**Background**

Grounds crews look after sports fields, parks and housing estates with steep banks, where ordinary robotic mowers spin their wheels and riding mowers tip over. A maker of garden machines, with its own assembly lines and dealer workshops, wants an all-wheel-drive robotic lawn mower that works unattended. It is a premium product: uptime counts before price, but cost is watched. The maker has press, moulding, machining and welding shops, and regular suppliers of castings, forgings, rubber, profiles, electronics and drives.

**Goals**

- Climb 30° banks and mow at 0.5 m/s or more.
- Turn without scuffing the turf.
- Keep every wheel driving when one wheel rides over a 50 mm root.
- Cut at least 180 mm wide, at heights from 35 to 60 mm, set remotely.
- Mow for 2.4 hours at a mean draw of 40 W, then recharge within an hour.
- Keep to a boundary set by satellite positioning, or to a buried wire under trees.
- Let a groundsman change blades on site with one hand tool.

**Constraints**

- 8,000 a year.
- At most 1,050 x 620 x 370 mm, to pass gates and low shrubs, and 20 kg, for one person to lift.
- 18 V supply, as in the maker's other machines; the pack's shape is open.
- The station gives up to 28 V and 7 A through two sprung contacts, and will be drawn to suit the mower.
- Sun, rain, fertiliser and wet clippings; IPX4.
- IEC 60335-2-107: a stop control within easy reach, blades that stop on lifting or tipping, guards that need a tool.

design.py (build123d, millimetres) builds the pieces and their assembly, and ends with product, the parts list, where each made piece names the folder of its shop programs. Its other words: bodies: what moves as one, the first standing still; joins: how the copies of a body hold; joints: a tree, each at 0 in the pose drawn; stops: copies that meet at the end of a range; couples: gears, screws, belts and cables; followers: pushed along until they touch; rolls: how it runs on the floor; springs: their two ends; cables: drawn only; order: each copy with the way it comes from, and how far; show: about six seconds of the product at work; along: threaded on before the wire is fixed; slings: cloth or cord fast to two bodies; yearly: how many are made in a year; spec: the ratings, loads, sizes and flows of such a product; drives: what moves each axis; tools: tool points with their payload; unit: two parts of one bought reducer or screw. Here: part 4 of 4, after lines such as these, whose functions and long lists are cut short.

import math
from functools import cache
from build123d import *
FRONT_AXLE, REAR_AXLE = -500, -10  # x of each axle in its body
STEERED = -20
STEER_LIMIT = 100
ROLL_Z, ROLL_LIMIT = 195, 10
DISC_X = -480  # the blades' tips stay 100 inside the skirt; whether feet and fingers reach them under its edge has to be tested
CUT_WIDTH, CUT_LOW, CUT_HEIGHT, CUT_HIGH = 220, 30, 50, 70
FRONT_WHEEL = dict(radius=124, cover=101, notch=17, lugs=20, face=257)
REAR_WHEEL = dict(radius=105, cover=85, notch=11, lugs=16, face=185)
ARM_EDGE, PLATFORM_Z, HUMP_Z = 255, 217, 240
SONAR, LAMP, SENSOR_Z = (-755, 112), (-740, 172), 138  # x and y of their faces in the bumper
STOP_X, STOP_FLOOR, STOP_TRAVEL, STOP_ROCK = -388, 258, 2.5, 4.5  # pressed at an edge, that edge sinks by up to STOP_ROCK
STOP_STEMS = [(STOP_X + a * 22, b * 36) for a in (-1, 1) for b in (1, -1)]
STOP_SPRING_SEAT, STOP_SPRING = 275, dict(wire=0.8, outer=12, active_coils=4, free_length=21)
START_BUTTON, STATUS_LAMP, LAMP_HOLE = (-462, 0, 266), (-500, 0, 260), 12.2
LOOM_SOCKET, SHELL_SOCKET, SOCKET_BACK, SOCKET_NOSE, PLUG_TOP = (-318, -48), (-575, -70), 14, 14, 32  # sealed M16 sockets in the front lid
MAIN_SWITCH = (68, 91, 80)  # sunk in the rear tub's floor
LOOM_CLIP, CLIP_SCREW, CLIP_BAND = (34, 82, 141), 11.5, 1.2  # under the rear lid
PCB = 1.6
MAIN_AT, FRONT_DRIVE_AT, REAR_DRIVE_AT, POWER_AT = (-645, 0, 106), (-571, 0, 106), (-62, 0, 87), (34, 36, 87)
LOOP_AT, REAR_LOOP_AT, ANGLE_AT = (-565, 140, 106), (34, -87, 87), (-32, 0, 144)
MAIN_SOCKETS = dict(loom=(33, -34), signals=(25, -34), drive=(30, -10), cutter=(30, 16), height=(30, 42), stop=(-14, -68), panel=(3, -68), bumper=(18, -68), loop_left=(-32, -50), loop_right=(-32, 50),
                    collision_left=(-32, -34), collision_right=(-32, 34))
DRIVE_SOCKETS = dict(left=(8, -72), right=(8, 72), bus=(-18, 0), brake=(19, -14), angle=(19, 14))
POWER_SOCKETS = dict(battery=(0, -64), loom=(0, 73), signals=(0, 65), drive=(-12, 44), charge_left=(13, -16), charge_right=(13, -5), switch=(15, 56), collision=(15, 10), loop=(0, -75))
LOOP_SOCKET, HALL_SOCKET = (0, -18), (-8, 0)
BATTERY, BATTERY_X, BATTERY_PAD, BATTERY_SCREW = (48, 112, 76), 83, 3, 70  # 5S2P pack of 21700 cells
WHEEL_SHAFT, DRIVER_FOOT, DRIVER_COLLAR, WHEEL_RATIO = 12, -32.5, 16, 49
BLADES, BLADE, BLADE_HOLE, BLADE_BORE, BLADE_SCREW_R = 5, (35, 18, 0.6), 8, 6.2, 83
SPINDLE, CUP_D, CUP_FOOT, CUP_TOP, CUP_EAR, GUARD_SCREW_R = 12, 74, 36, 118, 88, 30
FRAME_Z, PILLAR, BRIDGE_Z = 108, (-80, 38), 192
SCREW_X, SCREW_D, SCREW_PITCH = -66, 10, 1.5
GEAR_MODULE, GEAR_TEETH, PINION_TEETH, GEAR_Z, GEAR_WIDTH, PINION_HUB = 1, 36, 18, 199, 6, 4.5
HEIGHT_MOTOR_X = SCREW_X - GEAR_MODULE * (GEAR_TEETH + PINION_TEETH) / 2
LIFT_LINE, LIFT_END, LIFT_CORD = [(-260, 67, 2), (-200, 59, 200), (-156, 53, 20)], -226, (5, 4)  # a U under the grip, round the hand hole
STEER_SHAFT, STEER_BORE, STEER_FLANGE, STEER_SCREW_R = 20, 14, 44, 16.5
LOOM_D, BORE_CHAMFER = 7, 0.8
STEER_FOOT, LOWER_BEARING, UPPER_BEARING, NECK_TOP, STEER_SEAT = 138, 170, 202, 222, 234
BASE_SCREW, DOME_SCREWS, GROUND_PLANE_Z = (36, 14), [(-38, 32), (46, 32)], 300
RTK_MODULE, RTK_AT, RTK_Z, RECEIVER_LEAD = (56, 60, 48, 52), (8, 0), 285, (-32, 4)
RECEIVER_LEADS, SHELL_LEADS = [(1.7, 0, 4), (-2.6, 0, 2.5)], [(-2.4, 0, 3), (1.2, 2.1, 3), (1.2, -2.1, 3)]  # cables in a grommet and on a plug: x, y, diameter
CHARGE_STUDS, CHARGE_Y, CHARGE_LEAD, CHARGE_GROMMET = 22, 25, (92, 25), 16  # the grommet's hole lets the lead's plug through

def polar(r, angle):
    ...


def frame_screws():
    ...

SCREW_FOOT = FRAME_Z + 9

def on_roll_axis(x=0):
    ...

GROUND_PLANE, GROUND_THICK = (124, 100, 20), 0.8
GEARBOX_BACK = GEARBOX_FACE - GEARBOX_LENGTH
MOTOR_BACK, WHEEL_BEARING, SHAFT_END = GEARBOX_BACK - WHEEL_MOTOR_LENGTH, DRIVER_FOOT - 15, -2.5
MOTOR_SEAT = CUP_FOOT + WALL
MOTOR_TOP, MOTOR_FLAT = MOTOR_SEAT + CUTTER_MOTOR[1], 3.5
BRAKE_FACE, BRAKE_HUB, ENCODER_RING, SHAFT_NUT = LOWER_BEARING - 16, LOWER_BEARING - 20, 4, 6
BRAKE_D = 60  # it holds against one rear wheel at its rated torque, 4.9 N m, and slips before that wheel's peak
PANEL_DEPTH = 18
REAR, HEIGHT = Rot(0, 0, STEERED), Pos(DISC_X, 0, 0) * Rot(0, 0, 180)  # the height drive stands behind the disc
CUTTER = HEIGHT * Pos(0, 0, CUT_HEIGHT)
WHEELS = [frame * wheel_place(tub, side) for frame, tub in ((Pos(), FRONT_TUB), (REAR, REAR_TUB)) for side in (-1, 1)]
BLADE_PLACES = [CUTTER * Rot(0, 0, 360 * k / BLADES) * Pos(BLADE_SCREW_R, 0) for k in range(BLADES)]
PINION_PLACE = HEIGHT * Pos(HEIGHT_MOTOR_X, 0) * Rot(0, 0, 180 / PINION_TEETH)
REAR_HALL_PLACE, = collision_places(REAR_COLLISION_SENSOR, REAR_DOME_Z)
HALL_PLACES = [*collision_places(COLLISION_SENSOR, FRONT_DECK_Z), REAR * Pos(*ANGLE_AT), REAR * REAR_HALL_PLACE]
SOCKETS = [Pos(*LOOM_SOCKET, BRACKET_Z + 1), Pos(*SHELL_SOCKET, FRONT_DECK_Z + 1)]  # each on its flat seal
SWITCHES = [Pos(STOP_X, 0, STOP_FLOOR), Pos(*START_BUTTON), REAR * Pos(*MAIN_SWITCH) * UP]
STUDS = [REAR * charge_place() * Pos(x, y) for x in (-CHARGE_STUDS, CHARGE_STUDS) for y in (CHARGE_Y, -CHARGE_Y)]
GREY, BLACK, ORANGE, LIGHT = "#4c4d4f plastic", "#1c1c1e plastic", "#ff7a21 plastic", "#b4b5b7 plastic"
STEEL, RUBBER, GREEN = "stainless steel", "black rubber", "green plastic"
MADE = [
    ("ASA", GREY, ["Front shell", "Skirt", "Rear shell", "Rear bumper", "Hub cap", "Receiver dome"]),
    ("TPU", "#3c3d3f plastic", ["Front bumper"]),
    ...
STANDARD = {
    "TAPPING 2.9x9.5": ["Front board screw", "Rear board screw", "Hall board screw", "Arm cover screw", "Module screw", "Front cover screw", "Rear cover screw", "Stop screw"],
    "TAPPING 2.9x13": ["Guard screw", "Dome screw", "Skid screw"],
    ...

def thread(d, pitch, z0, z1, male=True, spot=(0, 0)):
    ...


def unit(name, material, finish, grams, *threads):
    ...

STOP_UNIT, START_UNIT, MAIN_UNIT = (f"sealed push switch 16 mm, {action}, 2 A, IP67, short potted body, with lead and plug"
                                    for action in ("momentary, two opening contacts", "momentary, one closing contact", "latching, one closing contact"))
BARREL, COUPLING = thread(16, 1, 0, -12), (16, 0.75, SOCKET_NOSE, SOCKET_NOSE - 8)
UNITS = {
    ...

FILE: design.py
    "Antenna": unit("stacked ceramic patch antenna 50 mm, L1 and L2, self-adhesive", "ceramic", "beige plastic", 90),
    "Lift cord": unit("pressure-sensitive switching cord 5 x 4, self-adhesive, with lead", "rubber EPDM", RUBBER, 7),
    "Stop switch": unit(STOP_UNIT, "stainless steel 304", STEEL, 12, BARREL), "Stop plunger": unit(STOP_UNIT, "stainless steel 304", STEEL, 3),
    "Start switch": unit(START_UNIT, "stainless steel 304", BLACK, 12, BARREL), "Start button": unit(START_UNIT, "stainless steel 304", BLACK, 3),
    "Main switch": unit(MAIN_UNIT, "stainless steel 304", STEEL, 12, BARREL), "Main button": unit(MAIN_UNIT, "stainless steel 304", STEEL, 3),
    "Status lamp": unit("LED status lamp 12 mm, three colours, 5 V 0.2 W, IP67, with lead and plug", "PC", "dark grey plastic", 5, thread(12, 1, 0, -12)),
    "Ultrasonic sensor": unit("ultrasonic sensor M16, 40 kHz, 5 V 0.1 W, IP67, with lead and plug", "PBT-GF30", BLACK, 14, BARREL),
    "Safety lamp": unit("LED lamp M16, white, 5 V 0.5 W, IP67, with lead and plug", "PC", "white plastic", 10, BARREL),
    "Panel nut": unit("slotted round panel nut M16x1, 20 wide, 3 thick, brass", "brass", "nickel", 2.5, thread(16, 1, 0, 3, False)),
    "Lamp nut": unit("slotted round panel nut M12x1, 16 wide, 3 thick, brass", "brass", "nickel", 2, thread(12, 1, 0, 3, False)),
    "Ring terminal": unit("crimp eyelet lug for M4 and 1.5 mm2 wire", "copper", "tin", 1.2),
}
PIECES = {name: {"folder": name.lower().replace(" ", "_"), "material": material, "finish": finish} for material, finish, names in MADE for name in names}
PIECES |= {name: {"bought": size} for size, names in STANDARD.items() for name in names} | UNITS
PIECES["Height screw"]["threads"] = [thread(SCREW_D, SCREW_PITCH, SCREW_FOOT, BRIDGE_Z)]
PIECES["Steering shaft"]["threads"] = [thread(STEER_SHAFT, 1, STEER_FOOT, BRAKE_HUB - ENCODER_RING + 1)]


def copies(name, last=1, first=1):
    return [f"{name}-{k}" for k in range(first, last + 1)]


def named(k, *names):
    return [f"{name}-{k}" for name in names]


def spot(place, x=0, y=0, z=0):
    return list((place * Pos(x, y, z)).position)


def way(place, x=0, y=0, z=1):
    return list((place * Pos(x, y, z)).position - place.position)


def put(pieces, source=(0, 0, 1), travel=40):
    return {"put": [pieces] if isinstance(pieces, str) else pieces, "from": list(source), "travel": travel}


def group(name, *steps):
    first = [steps[0]] if isinstance(steps[0], str) else steps[0]
    return {"group": name, "steps": [{"put": first}, *steps[1:]]}


def hinge(name, on, moves, place, **more):
    return {"name": name, "type": "hinge", "on": on, "moves": moves, "at": spot(place), "axis": way(place), **more}


def slide(name, on, moves, place, low, high, **more):
    return {"name": name, "type": "slide", "on": on, "moves": moves, "at": spot(place), "axis": way(place), "range": [low, high], **more}


BELOW = (0, 0, -1)
CORNERS = ["front left", "front right", "rear left", "rear right"]


def wheel_pieces(k):
    """Wheel, tread and cover of corner k."""
    end = "Front" if k < 3 else "Rear"
    return named(2 - k % 2, f"{end} wheel", f"{end} tread", f"{end} wheel cover")


def drive_fixed(k):
    return [*named(k, "Wheel stator", "Wheel gearbox", "Motor flange", "Wheel bearing 2RS outer ring", "Wheel seal", "Flange O-ring"),
            *[c for name in ("Gearbox screw seal", "Gearbox screw", "Flange screw") for c in copies(name, 4 * k, 4 * k - 3)]]


def drive_steps(k):
    out, inward = way(WHEELS[k - 1]), way(WHEELS[k - 1], z=-1)
    return [group(f"drive {k}", f"Motor flange-{k}", put(named(k, "Wheel bearing 2RS outer ring", "Wheel bearing 2RS inner ring"), inward, 20),
                  put(named(k, "Wheel stator", "Wheel rotor", "Wheel gearbox", "Wheel shaft"), inward, 60),  # a tube through the seal's empty seat backs the inner ring
                  put(f"Wheel seal-{k}", out, 45),  # greased, over a fitting sleeve that covers the shaft's thread, flats and shoulder
                  *[put(copies(name, 4 * k, 4 * k - 3), out, 25) for name in ("Gearbox screw seal", "Gearbox screw")], put(f"Flange O-ring-{k}", inward, 115)),
            put(f"@drive {k}", out, 130), put(copies("Flange screw", 4 * k, 4 * k - 3), out, 25)]


def wheel_steps(k):
    out, (wheel, tread, cover) = way(WHEELS[k - 1]), wheel_pieces(k)
    return [put(f"Wheel driver-{k}", out), group(f"wheel {k}", wheel, {"put": [tread], "in_place": "poured"}), put(f"@wheel {k}", out, 50), put(cover, out),
            *[put(name, out, 25) for name in named(k, "Wheel washer", "Wheel nut", "Hub cap")]]


BODIES = {
    "front body": ["Front tub-1"],
    "link arm": [*named(1, "Link arm", "Arm cover", "Roll yoke", "Arm grip", "Lift cord", "Steering shaft", "Inner spacer", "Brake armature", "Encoder ring", "Shaft nut", "Receiver base", "Receiver tray", "Receiver screw", "RTK module",
                        "Ground plane", "Antenna", "Dome seal", "Receiver dome", "Receiver grommet", "Shaft plug", "Shaft bush"),
                 *[c for name in ("Roll bush", "Steering bearing 2RS inner ring", "Base screw", "Crest screw") for c in copies(name, 2)],
                 *[c for name in ("Yoke screw", "Grip screw", "Arm cover screw", "Arm screw", "Module screw", "Dome screw seal", "Dome screw") for c in copies(name, 4)]],
    "rear body": [*named(1, "Rear tub", "Rear lid", "Rear tub seal", "Power board", "Battery", "Battery pad", "Battery bracket", "Steering housing", "Neck O-ring", "Outer spacer", "Steering seal", "Brake magnet", "Rear shell",
                         "Rear cover", "Rear bumper", "Main switch", "Loom clip", "Clip screw"), "Drive board-2", "Vent filter-2", *named(3, "Loop board", "Collision magnet", "Panel nut"),
                  *copies("Hall board", 4, 3), *copies("Rear tub screw", 10), *copies("Rear board screw", 10), *drive_fixed(3), *drive_fixed(4),
                  *[c for name in ("Hall board screw", "Shell post", "Post washer", "Post screw") for c in copies(name, 8, 5)],
                  *[c for name in ("Grommet", "Battery screw", "Steering bearing 2RS outer ring", "Charging plate", "Ring terminal", "Terminal nut") for c in copies(name, 2)], *copies("Brake screw", 3), *copies("Rear cover screw", 6),
                  *[c for name in ("Neck screw", "Rear bumper screw", "Plate stud", "Plate nut") for c in copies(name, 4)]],
    **{f"{corner} wheel": [*wheel_pieces(k), *named(k, "Wheel shaft", "Wheel bearing 2RS inner ring", "Wheel driver", "Wheel washer", "Wheel nut", "Hub cap")] for k, corner in enumerate(CORNERS, 1)},
    **{f"{corner} rotor": [f"Wheel rotor-{k}"] for k, corner in enumerate(CORNERS, 1)},
    "carriage": [*named(1, "Motor cup", "Height nut", "Guard frame", "Motor O-ring", "Cutter stator", "Bellows"), *copies("Guard screw", 3), *copies("Cutter motor screw", 4)],
    "height screw": named(1, "Height screw", "Height gear", "Gear clip"),
    "height pinion": named(1, "Height pinion", "Height motor shaft", "Pinion clip"),
    "disc": [*named(1, "Blade disc", "Cutter rotor", "Cutter hub", "Hub set screw", "Hub pin", "Skid spacer", "Spindle washer", "Spindle screw with thread lock"), *copies("Disc screw", 3), *copies("Blade insert", BLADES), *copies("Blade screw", BLADES),
             *copies("Skid bearing 2RS inner ring", 2)],
    **{f"blade {k}": [f"Blade-{k}"] for k in range(1, BLADES + 1)},
    "skid plate": [*named(1, "Skid plate", "Skid housing", "Skid cap", "Skid O-ring"), *copies("Skid screw", 3), *copies("Skid bearing 2RS outer ring", 2)],
    "stop button": ["Stop button-1", *copies("Stop washer", 4), *copies("Stop screw", 4)],
    "stop plunger": ["Stop plunger-1"],
    "start button": ["Start button-1"],
    "main button": ["Main button-1"],
}

JOINTS = [
    hinge("arm roll", "front body", "link arm", on_roll_axis(), range=[-ROLL_LIMIT, ROLL_LIMIT], holds_by="load", lifted=True),
    hinge("steering", "link arm", "rear body", Pos(0, 0, UPPER_BEARING), range=[-STEER_LIMIT - STEERED, STEER_LIMIT - STEERED], holds_by=["Brake armature-1", "Brake magnet-1"]),  # the rear wheels turn it by their difference in speed
    *[hinge(f"{corner} {part}", f"{corner.split()[0]} body", f"{corner} {part}", place * Pos(0, 0, z)) for corner, place in zip(CORNERS, WHEELS) for part, z in (("wheel", WHEEL_BEARING), ("rotor", GEARBOX_BACK))],
    slide("cutting height", "front body", "carriage", CUTTER * Pos(0, 0, CUP_TOP), CUT_LOW - CUT_HEIGHT, CUT_HIGH - CUT_HEIGHT),
    hinge("height screw", "front body", "height screw", HEIGHT * Pos(SCREW_X, 0, BRIDGE_Z)),
    hinge("height pinion", "front body", "height pinion", PINION_PLACE * Pos(0, 0, BRIDGE_Z)),
    hinge("disc", "carriage", "disc", CUTTER * Pos(0, 0, MOTOR_SEAT)),
    *[hinge(f"blade {k}", "disc", f"blade {k}", place) for k, place in enumerate(BLADE_PLACES, 1)],
    hinge("skid plate", "disc", "skid plate", CUTTER),
    slide("stop button", "front body", "stop button", SWITCHES[0], -STOP_TRAVEL, 0),
    slide("stop plunger", "front body", "stop plunger", SWITCHES[0], -STOP_TRAVEL, 0),
    slide("start button", "front body", "start button", SWITCHES[1], -STOP_TRAVEL, 0, holds_by=["Start button-1", "Start switch-1"]),  # the switch's own spring pushes it back
    slide("main button", "rear body", "main button", SWITCHES[2], -STOP_TRAVEL, 0, holds_by=["Main button-1", "Main switch-1"]),
]

JOINS = [
    *[[f"{a}-{k}", f"{b}-{k}", how] for k in range(1, 5) for a, b, how in (("Wheel bearing 2RS outer ring", "Motor flange", "press"), ("Wheel seal", "Motor flange", "press"), ("Wheel bearing 2RS inner ring", "Wheel shaft", "press"),
                                                                            ("Hub cap", "Wheel washer", "snap"))],
    *[[wheel_pieces(k)[1], wheel_pieces(k)[0], "overmould"] for k in range(1, 5)],
    *[[c, other, how] for name, count, other, how in (
        ("Height nut", 1, "Motor cup-1", "press"), ("Blade insert", BLADES, "Blade disc-1", "press"), ("Pinion clip", 1, "Height motor shaft-1", "clamp"),
        ("Skid bearing 2RS outer ring", 2, "Skid housing-1", "press"), ("Roll bush", 2, "Roll yoke-1", "press"), ("Steering seal", 1, "Steering housing-1", "press"), ("Steering bearing 2RS outer ring", 2, "Steering housing-1", "press"),
        ("Shell post", 4, "Front shell-1", "snap"), ("Collision magnet", 2, "Front shell-1", "glue"), ("Lift cord", 1, "Arm grip-1", "glue"), ("Antenna", 1, "Ground plane-1", "glue"), ("Battery pad", 1, "Rear tub-1", "glue"),
        ("Service plug", 1, "Front tub-1", "snap"), ("Grommet", 2, "Rear lid-1", "snap"), ("Receiver grommet", 1, "Receiver tray-1", "snap"), ("Shaft plug", 1, "Steering shaft-1", "press"),
        ("Shaft bush", 1, "Steering shaft-1", "press"), ("Hub pin", 1, "Cutter hub-1", "press")) for c in copies(name, count)],
    *[[post, "Rear shell-1", "snap"] for post in copies("Shell post", 8, 5)], ["Collision magnet-3", "Rear shell-1", "glue"],
    ["Vent filter-1", "Front lid-1", "glue"], ["Vent filter-2", "Rear lid-1", "glue"],
    *[[f"Plate stud-{k}", f"Charging plate-{2 - k % 2}", "press"] for k in range(1, 5)],
]

FORWARD, BACKWARD = (-1, 0, 0), (1, 0, 0)
PLATE_UP, PLATE_DOWN = way(STUDS[0]), way(STUDS[0], z=-1)
ORDER = [
    {"put": ["Front tub-1"]}, put("Service plug-1", BELOW, 10), put("Bellows-1", travel=100), put("Height frame-1", travel=100), put(copies("Frame screw", len(frame_screws()))), put(copies("Guide rod", 2)), put("Height screw-1", travel=20),
    group("motor cup", "Motor cup-1", put("Height nut-1", travel=20), put("Motor O-ring-1", travel=90), put(named(1, "Cutter stator", "Cutter rotor"), travel=110), put(copies("Cutter motor screw", 4), BELOW, 20)), put("@motor cup", travel=150),
    put("Guard frame-1", BELOW), put(copies("Guard screw", 3), BELOW, 20),
    group("bridge", "Height bridge-1", put(named(1, "Height motor", "Height motor shaft"), BELOW, 20), put(copies("Height motor screw", 2), travel=20), put("Height pinion-1", travel=15), put("Pinion clip-1", travel=10)),
    put("@bridge", travel=90),
    put(copies("Bridge screw", 2), travel=25), put("Height gear-1", travel=15), put("Gear clip-1", FORWARD, 15),
    *drive_steps(1), *drive_steps(2), put(["Main board-1", "Drive board-1", *copies("Loop board", 2)], travel=80), put(copies("Front board screw", 12), travel=20), put("Front tub seal-1", travel=10),
    group("front lid", "Front lid-1", put(copies("Hall board", 2), BELOW, 20), put(copies("Hall board screw", 4), BELOW, 20), put([*copies("Gland seal", 2), "Vent filter-1", *copies("Shell post", 4)], travel=20),
          put(named(1, "Loom socket", "Shell socket"), travel=20), put(copies("Gland nut", 2), BELOW, 20), put(copies("Post washer", 4), travel=70), put(copies("Post screw", 4), travel=70)), put("@front lid", travel=80), put(copies("Lid screw", 10), travel=25),
    put("Cutter hub-1", BELOW, 20), put("Hub pin-1", BACKWARD, 25), put("Hub set screw-1", way(CUTTER, 0, 1, 0), 60),
    group("disc", "Blade disc-1", put(copies("Blade insert", BLADES), BELOW, 15)), put("@disc", BELOW, 30), put(copies("Disc screw", 3), BELOW, 30),
    group("skid housing", "Skid housing-1", put(named(1, "Skid bearing 2RS outer ring", "Skid bearing 2RS inner ring"), BELOW, 15), put("Skid spacer-1", travel=15), put(named(2, "Skid bearing 2RS outer ring", "Skid bearing 2RS inner ring"), travel=15)),
    put("@skid housing", BELOW, 20), put("Spindle washer-1", BELOW, 10), put("Spindle screw with thread lock-1", BELOW, 20), put(copies("Blade", BLADES), BELOW, 10), put(copies("Blade screw", BLADES), BELOW, 15),
    put("Skid plate-1", BELOW, 10), group("skid cap", "Skid cap-1", put("Skid O-ring-1", travel=10)), put("@skid cap", BELOW, 10), put(copies("Skid screw", 3), BELOW, 15),
    *wheel_steps(1), *wheel_steps(2),
    group("roll yoke", "Roll yoke-1", put("Roll bush-1", BACKWARD, 20), put("Roll bush-2", FORWARD, 20)),
    group("arm grip", "Arm grip-1", put("Lift cord-1", BELOW, 10)),
    group("roll bracket", "Roll bracket-1", put(copies("Roll buffer", 2), travel=15)),
    group("link arm", "Link arm-1", put("Arm cover-1", travel=45), put(copies("Arm cover screw", 4), BELOW, 15), put("@arm grip", BELOW, 20), put(copies("Grip screw", 4), BELOW, 15), put("@roll yoke", BELOW, 30), put(copies("Yoke screw", 4), BELOW, 25), put("@roll bracket", BELOW, 50),
          put("Roll pin-1", BACKWARD, 85), put("Roll washer-1", FORWARD, 25), put("Roll nut-1", FORWARD, 25)),
    put("@link arm", travel=80), put(copies("Bracket sleeve", 4), BELOW, 20), put(copies("Bracket washer", 4), BELOW, 10), put(copies("Bracket screw", 4), BELOW, 30),
    {"put": ["Loom plug-1"], "path": [[0, 0, 12], [0, -120, 0]]}, put("Shell plug-1", travel=60),  # the shell's harness is plugged in while the shell stands beside the mower
    group("bumper", "Front bumper-1", put([*copies("Ultrasonic sensor", 2), *copies("Safety lamp", 2)], FORWARD, 30), put(copies("Panel nut", 7, 4), BACKWARD, 30)),
    group("front shell", "Front shell-1", put([*copies("Collision magnet", 2), "Status lamp-1"], travel=100), put(named(1, "Stop switch", "Stop plunger"), travel=50), put(named(1, "Start switch", "Start button")),
          put([*copies("Panel nut", 2), "Lamp nut-1"], BELOW, 25), put(copies("Stop spring", 4)), put("Stop button-1", travel=50), put(copies("Stop washer", 4), BELOW, 10), put(copies("Stop screw", 4), BELOW, 15),
          put("Front cover-1"), put(copies("Front cover screw", 9), BELOW, 15), put("@bumper", FORWARD, 60), put(copies("Front bumper screw", 4), BELOW, 20)),
    put("@front shell", travel=230), put("Skirt-1", BACKWARD, 150), put(copies("Skirt screw", 4), BELOW, 20),
    put("Steering shaft-1", BELOW, 20), put(copies("Arm screw", 4), travel=20), put("Shaft plug-1", travel=15), put("Receiver base-1", travel=60), put(copies("Base screw", 2), travel=20),
    group("antenna", "Ground plane-1", put("Antenna-1", travel=10)),
    group("receiver", "Receiver tray-1", put(named(1, "RTK module", "Dome seal", "Receiver grommet"), travel=25), put(copies("Module screw", 4), travel=15), put("@antenna", travel=10), put("Receiver dome-1"),
          put(copies("Dome screw seal", 4), BELOW), put(copies("Dome screw", 4), BELOW)),
    put("@receiver", travel=30), put("Receiver screw-1", BACKWARD, 25), put(copies("Crest screw", 2), BELOW, 45),
    group("steering", "Steering housing-1", put(named(2, "Steering bearing 2RS outer ring", "Steering bearing 2RS inner ring"), BELOW, 50), put(named(1, "Outer spacer", "Inner spacer"), BELOW),
          put(named(1, "Steering bearing 2RS outer ring", "Steering bearing 2RS inner ring"), BELOW, 20), put("Steering seal-1", travel=15)),
    *[group(f"charging plate {k}", f"Charging plate-{k}", put([f"Plate stud-{k}", f"Plate stud-{k + 2}"], PLATE_UP, 15)) for k in (1, 2)],
    group("rear shell", "Rear shell-1", put("@charging plate 1", PLATE_UP, 20), put("@charging plate 2", PLATE_UP, 20), *[put(copies(*piece), PLATE_DOWN, 15) for piece in (("Plate nut", 4), ("Ring terminal", 2), ("Terminal nut", 2))],
          put("Collision magnet-3", BELOW, 10), put("Rear cover-1"), put(copies("Rear cover screw", 6), BELOW, 15), put("Rear bumper-1", way(REAR, 1, 0, 0), 70), put(copies("Rear bumper screw", 4), BELOW, 20)),
    group("rear lid", "Rear lid-1", put(["Neck O-ring-1", "Vent filter-2", *copies("Grommet", 2), *copies("Shell post", 8, 5)], travel=10), put(copies("Post washer", 8, 5), travel=70), put(copies("Post screw", 8, 5), travel=70),
          put("@steering", travel=60), put(copies("Neck screw", 4), travel=25), put("Hall board-4", BELOW, 20), put(copies("Hall board screw", 8, 7), BELOW, 15), put("@rear shell", travel=180)),
    put("@rear lid", BELOW, 110), put(named(1, "Brake magnet", "Brake armature"), BELOW), put(copies("Brake screw", 3), BELOW, 30), put("Encoder ring-1", BELOW, 20), put("Shaft nut-1", BELOW, 15),
    put(["Shaft bush-1", "Hall board-3", "Loom clip-1"], BELOW, 20), put([*copies("Hall board screw", 6, 5), "Clip screw-1"], BELOW, 15),
    *[drive_steps(k)[0] for k in (3, 4)], *[wheel_steps(k)[1] for k in (3, 4)],
    group("rear tub", "Rear tub-1", put(named(1, "Main switch", "Main button"), BELOW, 30), put("Panel nut-3", travel=25), *drive_steps(3)[1:], *drive_steps(4)[1:],
          put(["Drive board-2", "Power board-1", "Loop board-3", "Battery pad-1"], travel=70), put(copies("Rear board screw", 10), travel=15), put("Battery-1", travel=80), put("Battery bracket-1", travel=80),
          put(copies("Battery screw", 2), travel=20), put("Rear tub seal-1", travel=10), *[step for k in (3, 4) for step in wheel_steps(k) if "group" not in step]),
    put("@rear tub", BELOW, 150), put(copies("Rear tub screw", 10), BELOW, 30),  # loom, brake, sensors and charge leads are plugged in while the tub hangs a hand's breadth under its lid
]


def cable(d, *runs):
    """A cable through corners, each rounded. A run is a body and its corners; the rear body's are in its own frame."""
    corners = [(body, (REAR * Pos(*p)).position if body == "rear body" else Vector(*p)) for body, *run in runs for p in run]
    ways = [b[1] - a[1] for a, b in zip(corners, corners[1:])]
    needs = [0, *[math.tan(math.radians(a.get_angle(b)) / 2) for a, b in zip(ways, ways[1:])], 0]
    points = [[corners[0][0], list(corners[0][1]), list(ways[0].normalized())]]
    for k, (body, corner) in enumerate(corners[1:-1], 1):
        radius = min(3.3 * d, *[0.98 * ways[j].length / (needs[j] + needs[j + 1]) for j in (k - 1, k)])
        points += [[body, list(corner + leg.normalized() * radius * needs[k] * sign), list(leg.normalized())] for leg, sign in ((ways[k - 1], -1), (ways[k], 1))]
    return {"d": d, "finish": RUBBER, "through": [*points, [corners[-1][0], list(corners[-1][1]), list(ways[-1].normalized())]]}


def plug(board, socket, *heights):
    """Points over a socket, so far above its board."""
    return [(board[0] + socket[0], board[1] + socket[1], board[2] + PCB + z) for z in heights]


def main(name, *heights):
    return plug(MAIN_AT, MAIN_SOCKETS[name], *heights)


def power(name, *heights):
    return plug(POWER_AT, POWER_SOCKETS[name], *heights)


def through(middle, lead, *heights):
    """Points on one way of a plug or grommet."""
    return [(middle[0] + lead[0], middle[1] + lead[1], z) for z in heights]


FRONT, ARM, BACK, SIDES = "front body", "link arm", "rear body", (("left", -1), ("right", 1))
SONAR_BACK, LAMP_BACK = SONAR[0] + PANEL_DEPTH, LAMP[0] + PANEL_DEPTH
(LOOM_UNDER, LOOM_OVER), (SHELL_UNDER, SHELL_OVER) = ([p.position.Z + z for z in (-SOCKET_BACK, PLUG_TOP)] for p in SOCKETS)
CLIP_Z = LOOM_CLIP[2] - CLIP_BAND - LOOM_D / 2
HEIGHT_MOTOR_BACK = DISC_X - HEIGHT_MOTOR_X + 11.5
CABLES = [
    cable(LOOM_D, (FRONT, *main("loom", 16, 42), (-520, -90, 150), (-400, -92, 135), (-358, -52, 130), (*LOOM_SOCKET, 130), (*LOOM_SOCKET, LOOM_UNDER))),
    cable(LOOM_D, (FRONT, (*LOOM_SOCKET, LOOM_OVER), (*LOOM_SOCKET, LOOM_OVER + 10)), (ARM, (-294, -60, 236), (-258, -65.5, 267), (-160, -54, 267), (-120, -10, 266), (-80, 0, 264), (0, 0, 264)),
          (BACK, (0, 0, 110), (LOOM_CLIP[0], 22, 110), (LOOM_CLIP[0], 58, CLIP_Z), *power("loom", CLIP_Z - POWER_AT[2] - PCB, 16))),
    cable(4, (ARM, (-17, RECEIVER_LEAD[1], 291.5), *through(RECEIVER_LEAD, RECEIVER_LEADS[0], 291.5, 264), (-48, 0, 264))),
    cable(2.5, (ARM, (LIFT_LINE[-1][0], 0, ARM_EDGE), (LIFT_LINE[-1][0], 0, 266), (-120, 8, 264), (-70, 8, 262), *through(RECEIVER_LEAD, RECEIVER_LEADS[1], 262, 292), (-19, -6, 292))),
    cable(1.5, (ARM, (0, 0, RTK_Z + PCB + 3), (0, 0, GROUND_PLANE_Z + GROUND_THICK))),
    cable(6.5, (BACK, (BATTERY_X - BATTERY[0] / 2, *power("battery", 50)[0][1:]), *power("battery", 50, 16))),
    cable(5, (BACK, *plug(REAR_DRIVE_AT, DRIVE_SOCKETS["bus"], 17, 42), (-55, 50, 135), *power("drive", 46, 17))),
    cable(3, (BACK, *plug(REAR_DRIVE_AT, DRIVE_SOCKETS["brake"], 7, 24), (-36, -30, 135), (-36, -30, 159), (*polar(BRAKE_D / 2, 220), 159))),
    cable(3, (BACK, *plug(REAR_DRIVE_AT, DRIVE_SOCKETS["angle"], 6, 20), *plug(ANGLE_AT, HALL_SOCKET, -22, -7.6))),
    *[cable(4, (BACK, *plug(REAR_DRIVE_AT, DRIVE_SOCKETS[name], 10, 31), (-45, side * 42, 120), (-24.5, side * 42, 120))) for name, side in SIDES],
    *[cable(2.5, (BACK, *[(x, side * CHARGE_Y, z) for x, z in ((113.5, 207.5), (CHARGE_LEAD[0], 209), (CHARGE_LEAD[0], 164))], *power(f"charge_{name}", 75, 16))) for name, side in SIDES],
    cable(3, (BACK, (*MAIN_SWITCH[:2], MAIN_SWITCH[2] + PANEL_DEPTH), (*MAIN_SWITCH[:2], 112), *power("switch", 23, 7))),
    cable(3, (BACK, *plug(spot(REAR_HALL_PLACE), HALL_SOCKET, -7.6, -30), *power("collision", 30, 6))),
    cable(3, (BACK, *plug(REAR_LOOP_AT, (0, -LOOP_SOCKET[1]), 6, 22), *power("loop", 22, 6))),
    cable(5, (FRONT, *main("drive", 10, 27), *plug(FRONT_DRIVE_AT, DRIVE_SOCKETS["bus"], 27, 10))),
    *[cable(4, (FRONT, *plug(FRONT_DRIVE_AT, DRIVE_SOCKETS[name], 10, 26), (FRONT_AXLE, side * 76, 124), (FRONT_AXLE, side * (FRONT_WHEEL["face"] + MOTOR_BACK), 124))) for name, side in SIDES],
    cable(6, (FRONT, *main("cutter", 12, 52), (-520, 72, 158), (DISC_X + 50, 72, 158), (DISC_X + 50, 72, 215), (DISC_X + 10, 36, 216)), ("carriage", (DISC_X - 22, -14, 200), (DISC_X - 3, -2, CUT_HEIGHT + MOTOR_TOP))),
    cable(3, (FRONT, *main("height", 7, 34), (-540, 84, 142), (-390, 76, 137), (HEIGHT_MOTOR_BACK + 22, 36, 137), (HEIGHT_MOTOR_BACK + 22, 0, 137), (HEIGHT_MOTOR_BACK, 0, 137))),
    *[cable(3, (FRONT, *main(f"loop_{name}", 6, 24), (-668, side * 110, 131.6), *plug((LOOP_AT[0], side * LOOP_AT[1], LOOP_AT[2]), LOOP_SOCKET, 24, 6))) for name, side in SIDES],
    *[cable(3, (FRONT, *main(f"collision_{name}", 6, 34), (-668, side * 110, 141), *plug(spot(HALL_PLACES[side < 0]), HALL_SOCKET, -24, -7.6))) for name, side in SIDES],
    *[cable(3, (FRONT, *main(name, 7, rise), *through(SHELL_SOCKET, lead, MAIN_AT[2] + PCB + rise, SHELL_UNDER))) for name, lead, rise in zip(("stop", "panel", "bumper"), SHELL_LEADS, (42, 32, 22))],
    cable(3, (FRONT, *through(SHELL_SOCKET, SHELL_LEADS[0], SHELL_OVER, 236), (-440, -20, 236), (-412, 0, 243), (STOP_X - 7, 0, 243))),
    cable(3, (FRONT, *through(SHELL_SOCKET, SHELL_LEADS[1], SHELL_OVER, 222), (-525, 0, 245), (STATUS_LAMP[0] - 5, 0, 245))),
    cable(3, (FRONT, (STATUS_LAMP[0] + 5, 0, 245), (START_BUTTON[0] - 7, 0, 251))),
    cable(3, (FRONT, *through(SHELL_SOCKET, SHELL_LEADS[2], SHELL_OVER, 224), (-660, -95, 205), (-692, -168, 172), (-698, -LAMP[1] - 2, SENSOR_Z), (LAMP_BACK, -LAMP[1] - 2, SENSOR_Z))),
    *[cable(3, (FRONT, *[(x, side * y, SENSOR_Z) for x, y in ((LAMP_BACK, LAMP[1] - 3), (LAMP_BACK + 16, LAMP[1] - 3), (SONAR_BACK + 16, SONAR[1] + 3), (SONAR_BACK, SONAR[1] + 3))])) for name, side in SIDES],
    cable(3, (FRONT, *[(SONAR_BACK + x, side * (SONAR[1] - 3), SENSOR_Z) for x, side in ((0, -1), (16, -1), (16, 1), (0, 1))])),
]

WHEEL_SPEED = 600  # mm a second over the ground
product = {
    "name": "All-wheel-drive robotic lawn mower",
    "yearly": 8000,
    "pieces": PIECES,
    "bodies": BODIES,
    "joins": JOINS,
    "joints": JOINTS,
    "stops": [
        *[{"joint": "arm roll", "at": end, "between": ["Roll yoke-1", "Roll bracket-1"]} for end in (ROLL_LIMIT, -ROLL_LIMIT)],
        *[{"joint": "steering", "at": end - STEERED, "between": ["Steering housing-1", "Link arm-1"]} for end in (-STEER_LIMIT, STEER_LIMIT)],
        {"joint": "cutting height", "at": CUT_LOW - CUT_HEIGHT, "between": ["Motor cup-1", "Height frame-1"]}, {"joint": "cutting height", "at": CUT_HIGH - CUT_HEIGHT, "between": ["Motor cup-1", "Height bridge-1"]},
        {"joint": "stop button", "at": 0, "between": ["Stop washer-1", "Front shell-1"]}, {"joint": "stop button", "at": -STOP_TRAVEL, "between": ["Stop button-1", "Front shell-1"]},
    ],

    "couples": [
        *[{"follows": f"{corner} rotor", "drive": f"{corner} wheel", "ratio": WHEEL_RATIO, "between": named(k, "Wheel rotor", "Wheel shaft"), "unit": True} for k, corner in enumerate(CORNERS, 1)],
        {"follows": "height screw", "drive": "cutting height", "ratio": -360 / SCREW_PITCH, "between": ["Height screw-1", "Height nut-1"]},
        {"follows": "height pinion", "drive": "height screw", "ratio": -GEAR_TEETH / PINION_TEETH, "between": ["Height pinion-1", "Height gear-1"]},
    ],
    "followers": [{"joint": "stop plunger", "between": ["Stop plunger-1", "Stop button-1"], "toward": 1}],
    "rolls": {"along": list(FORWARD), "wheels": [[f"{corner} wheel", wheel_pieces(k)[1]] for k, corner in enumerate(CORNERS, 1)]},
    "slings": [["Bellows-1", "front body", "carriage"]],
    "springs": [{"copy": f"Stop spring-{k}", "from": ["front body", [x, y, STOP_FLOOR]], "to": ["stop button", [x, y, STOP_SPRING_SEAT]]} for k, (x, y) in enumerate(STOP_STEMS, 1)],
    "drives": [
        *[{"joint": f"{corner} wheel", "by": named(k, "Wheel stator", "Wheel rotor"), "rated": 3, "peak": 5, "speed": round(math.degrees(WHEEL_SPEED / REAR_WHEEL["radius"]))} for k, corner in enumerate(CORNERS, 1)],
        {"joint": "disc", "by": ["Cutter stator-1", "Cutter rotor-1"], "rated": 0.15, "peak": 0.45, "speed": 2500 * 6},
        {"joint": "cutting height", "by": ["Height motor-1", "Height motor shaft-1"], "rated": 100, "peak": 250, "speed": 2},
    ],
    "tools": [{"on": "Blade disc-1", "at": spot(CUTTER), "payload_kg": 0}],
    # Rails. The battery, 18 V (15 to 21), feeds the power board through two 1.3 mm2 cores a pole and a 15 A fuse.
    #   VBAT, behind a 2 A fuse and the main switch: the stop loop, the receiver, and the 5 V and 3.3 V that the boards make from it. With the switch off, every rail is dead.
    #   VDRV, which the stop loop holds on: 9 A at rated torque, 19 A for a moment. When it is cut, 0.33 ohm shunts it, and that brakes wheels and disc. Each drive board has a 5 A fuse.
    #   VCUT, the cutter's share of VDRV: a latch on the main board drops it with the stop loop or the main switch, and only the start button sets it again. The wheels get their rail back and hold the mower on a slope.
    # Charging: the station's 7 A, at up to 28 V, come from the two plates through a 10 A fuse, a shunt, a switch and an ideal diode. The power board's processor shuts that switch only while the pack's thermistor reads 5 to 45 C.
    # Loom (VDRV and ground 1.5 mm2 on XT30 plugs, 15 A and 30 A for a moment; VBAT, stop loop and CAN 0.25 mm2): power board, clip, steering shaft, link arm, sealed socket, main board. Both its plugs pass the shaft's bore.
    #   From the shaft's plug to the clip, 220 long, its six fine-stranded cores lie loose in a braided sleeve and take the steering's twist. A 5 mm bus cable goes on to each drive board.
    # Wheel motors (1.4 A, held to 2.3 A by a shunt and comparator) with their Hall sensors: a DRV8313 each on the drive board of their axle, 4 mm cable.
    # Cutter motor (2.8 A, 8.4 A peak) with its Hall sensors: three BTN8982 on the main board, 6 mm cable with 0.75 mm2 phases, a 9 A plug and a free loop over the cup.
    # Height motor (0.2 A, 0.5 A peak) and encoder: DRV8871 on the main board, 3 mm cable.
    # Steering brake (0.6 A): low-side switch on the rear drive board. Steering angle: Hall board, to the rear drive board. Both 3 mm cable. The same two sockets of the front drive board stay empty.
    # Stop button: one opening contact carries the stop loop, the other tells the main board. With the start button, the status lamp, the ultrasonic sensors and the safety lamps it hangs on the shell's sealed plug, 3 mm cables.
    # Loop and collision boards: inputs of the main board in front and of the power board behind, 3 mm cables. The tilt sensor and the alarm are on the main board.
    # Receiver (VBAT 0.06 A, CAN): a 4 mm branch of the loom, spliced in under the receiver; the antenna (coaxial) and the lift cord (2.5 mm) plug into it.
    # Each cable ends in a keyed plug and has a hand's breadth of spare length under its lid, or 400 under the front shell; it is drawn on its shortest way and without its board's plug
    "cables": CABLES,
    "order": ORDER,
    "show": [
        {"move": {"steering": -STEERED, "cutting height": CUT_HIGH - CUT_HEIGHT}, "seconds": 0.8},
        {"move": {"roll": 500, "disc": 2160, "cutting height": CUT_LOW - CUT_HEIGHT}, "seconds": 2, "steady": True},
        {"move": {"disc": 3240, "steering": 90 - STEERED}, "seconds": 1},
        {"move": {"disc": 3960, "arm roll": -0.6 * ROLL_LIMIT}, "seconds": 0.6},
        {"move": {"disc": 4680, "arm roll": 0}, "seconds": 0.6},
        {"move": {"disc": 5760, "steering": -40 - STEERED, "cutting height": 0}, "seconds": 1.2},
    ],
    "spec": {"size": [930, 550, 330], "grams": 18100, "volts": 18, "watts": 40, "ip": 44, "run_hours": 2.4},
}
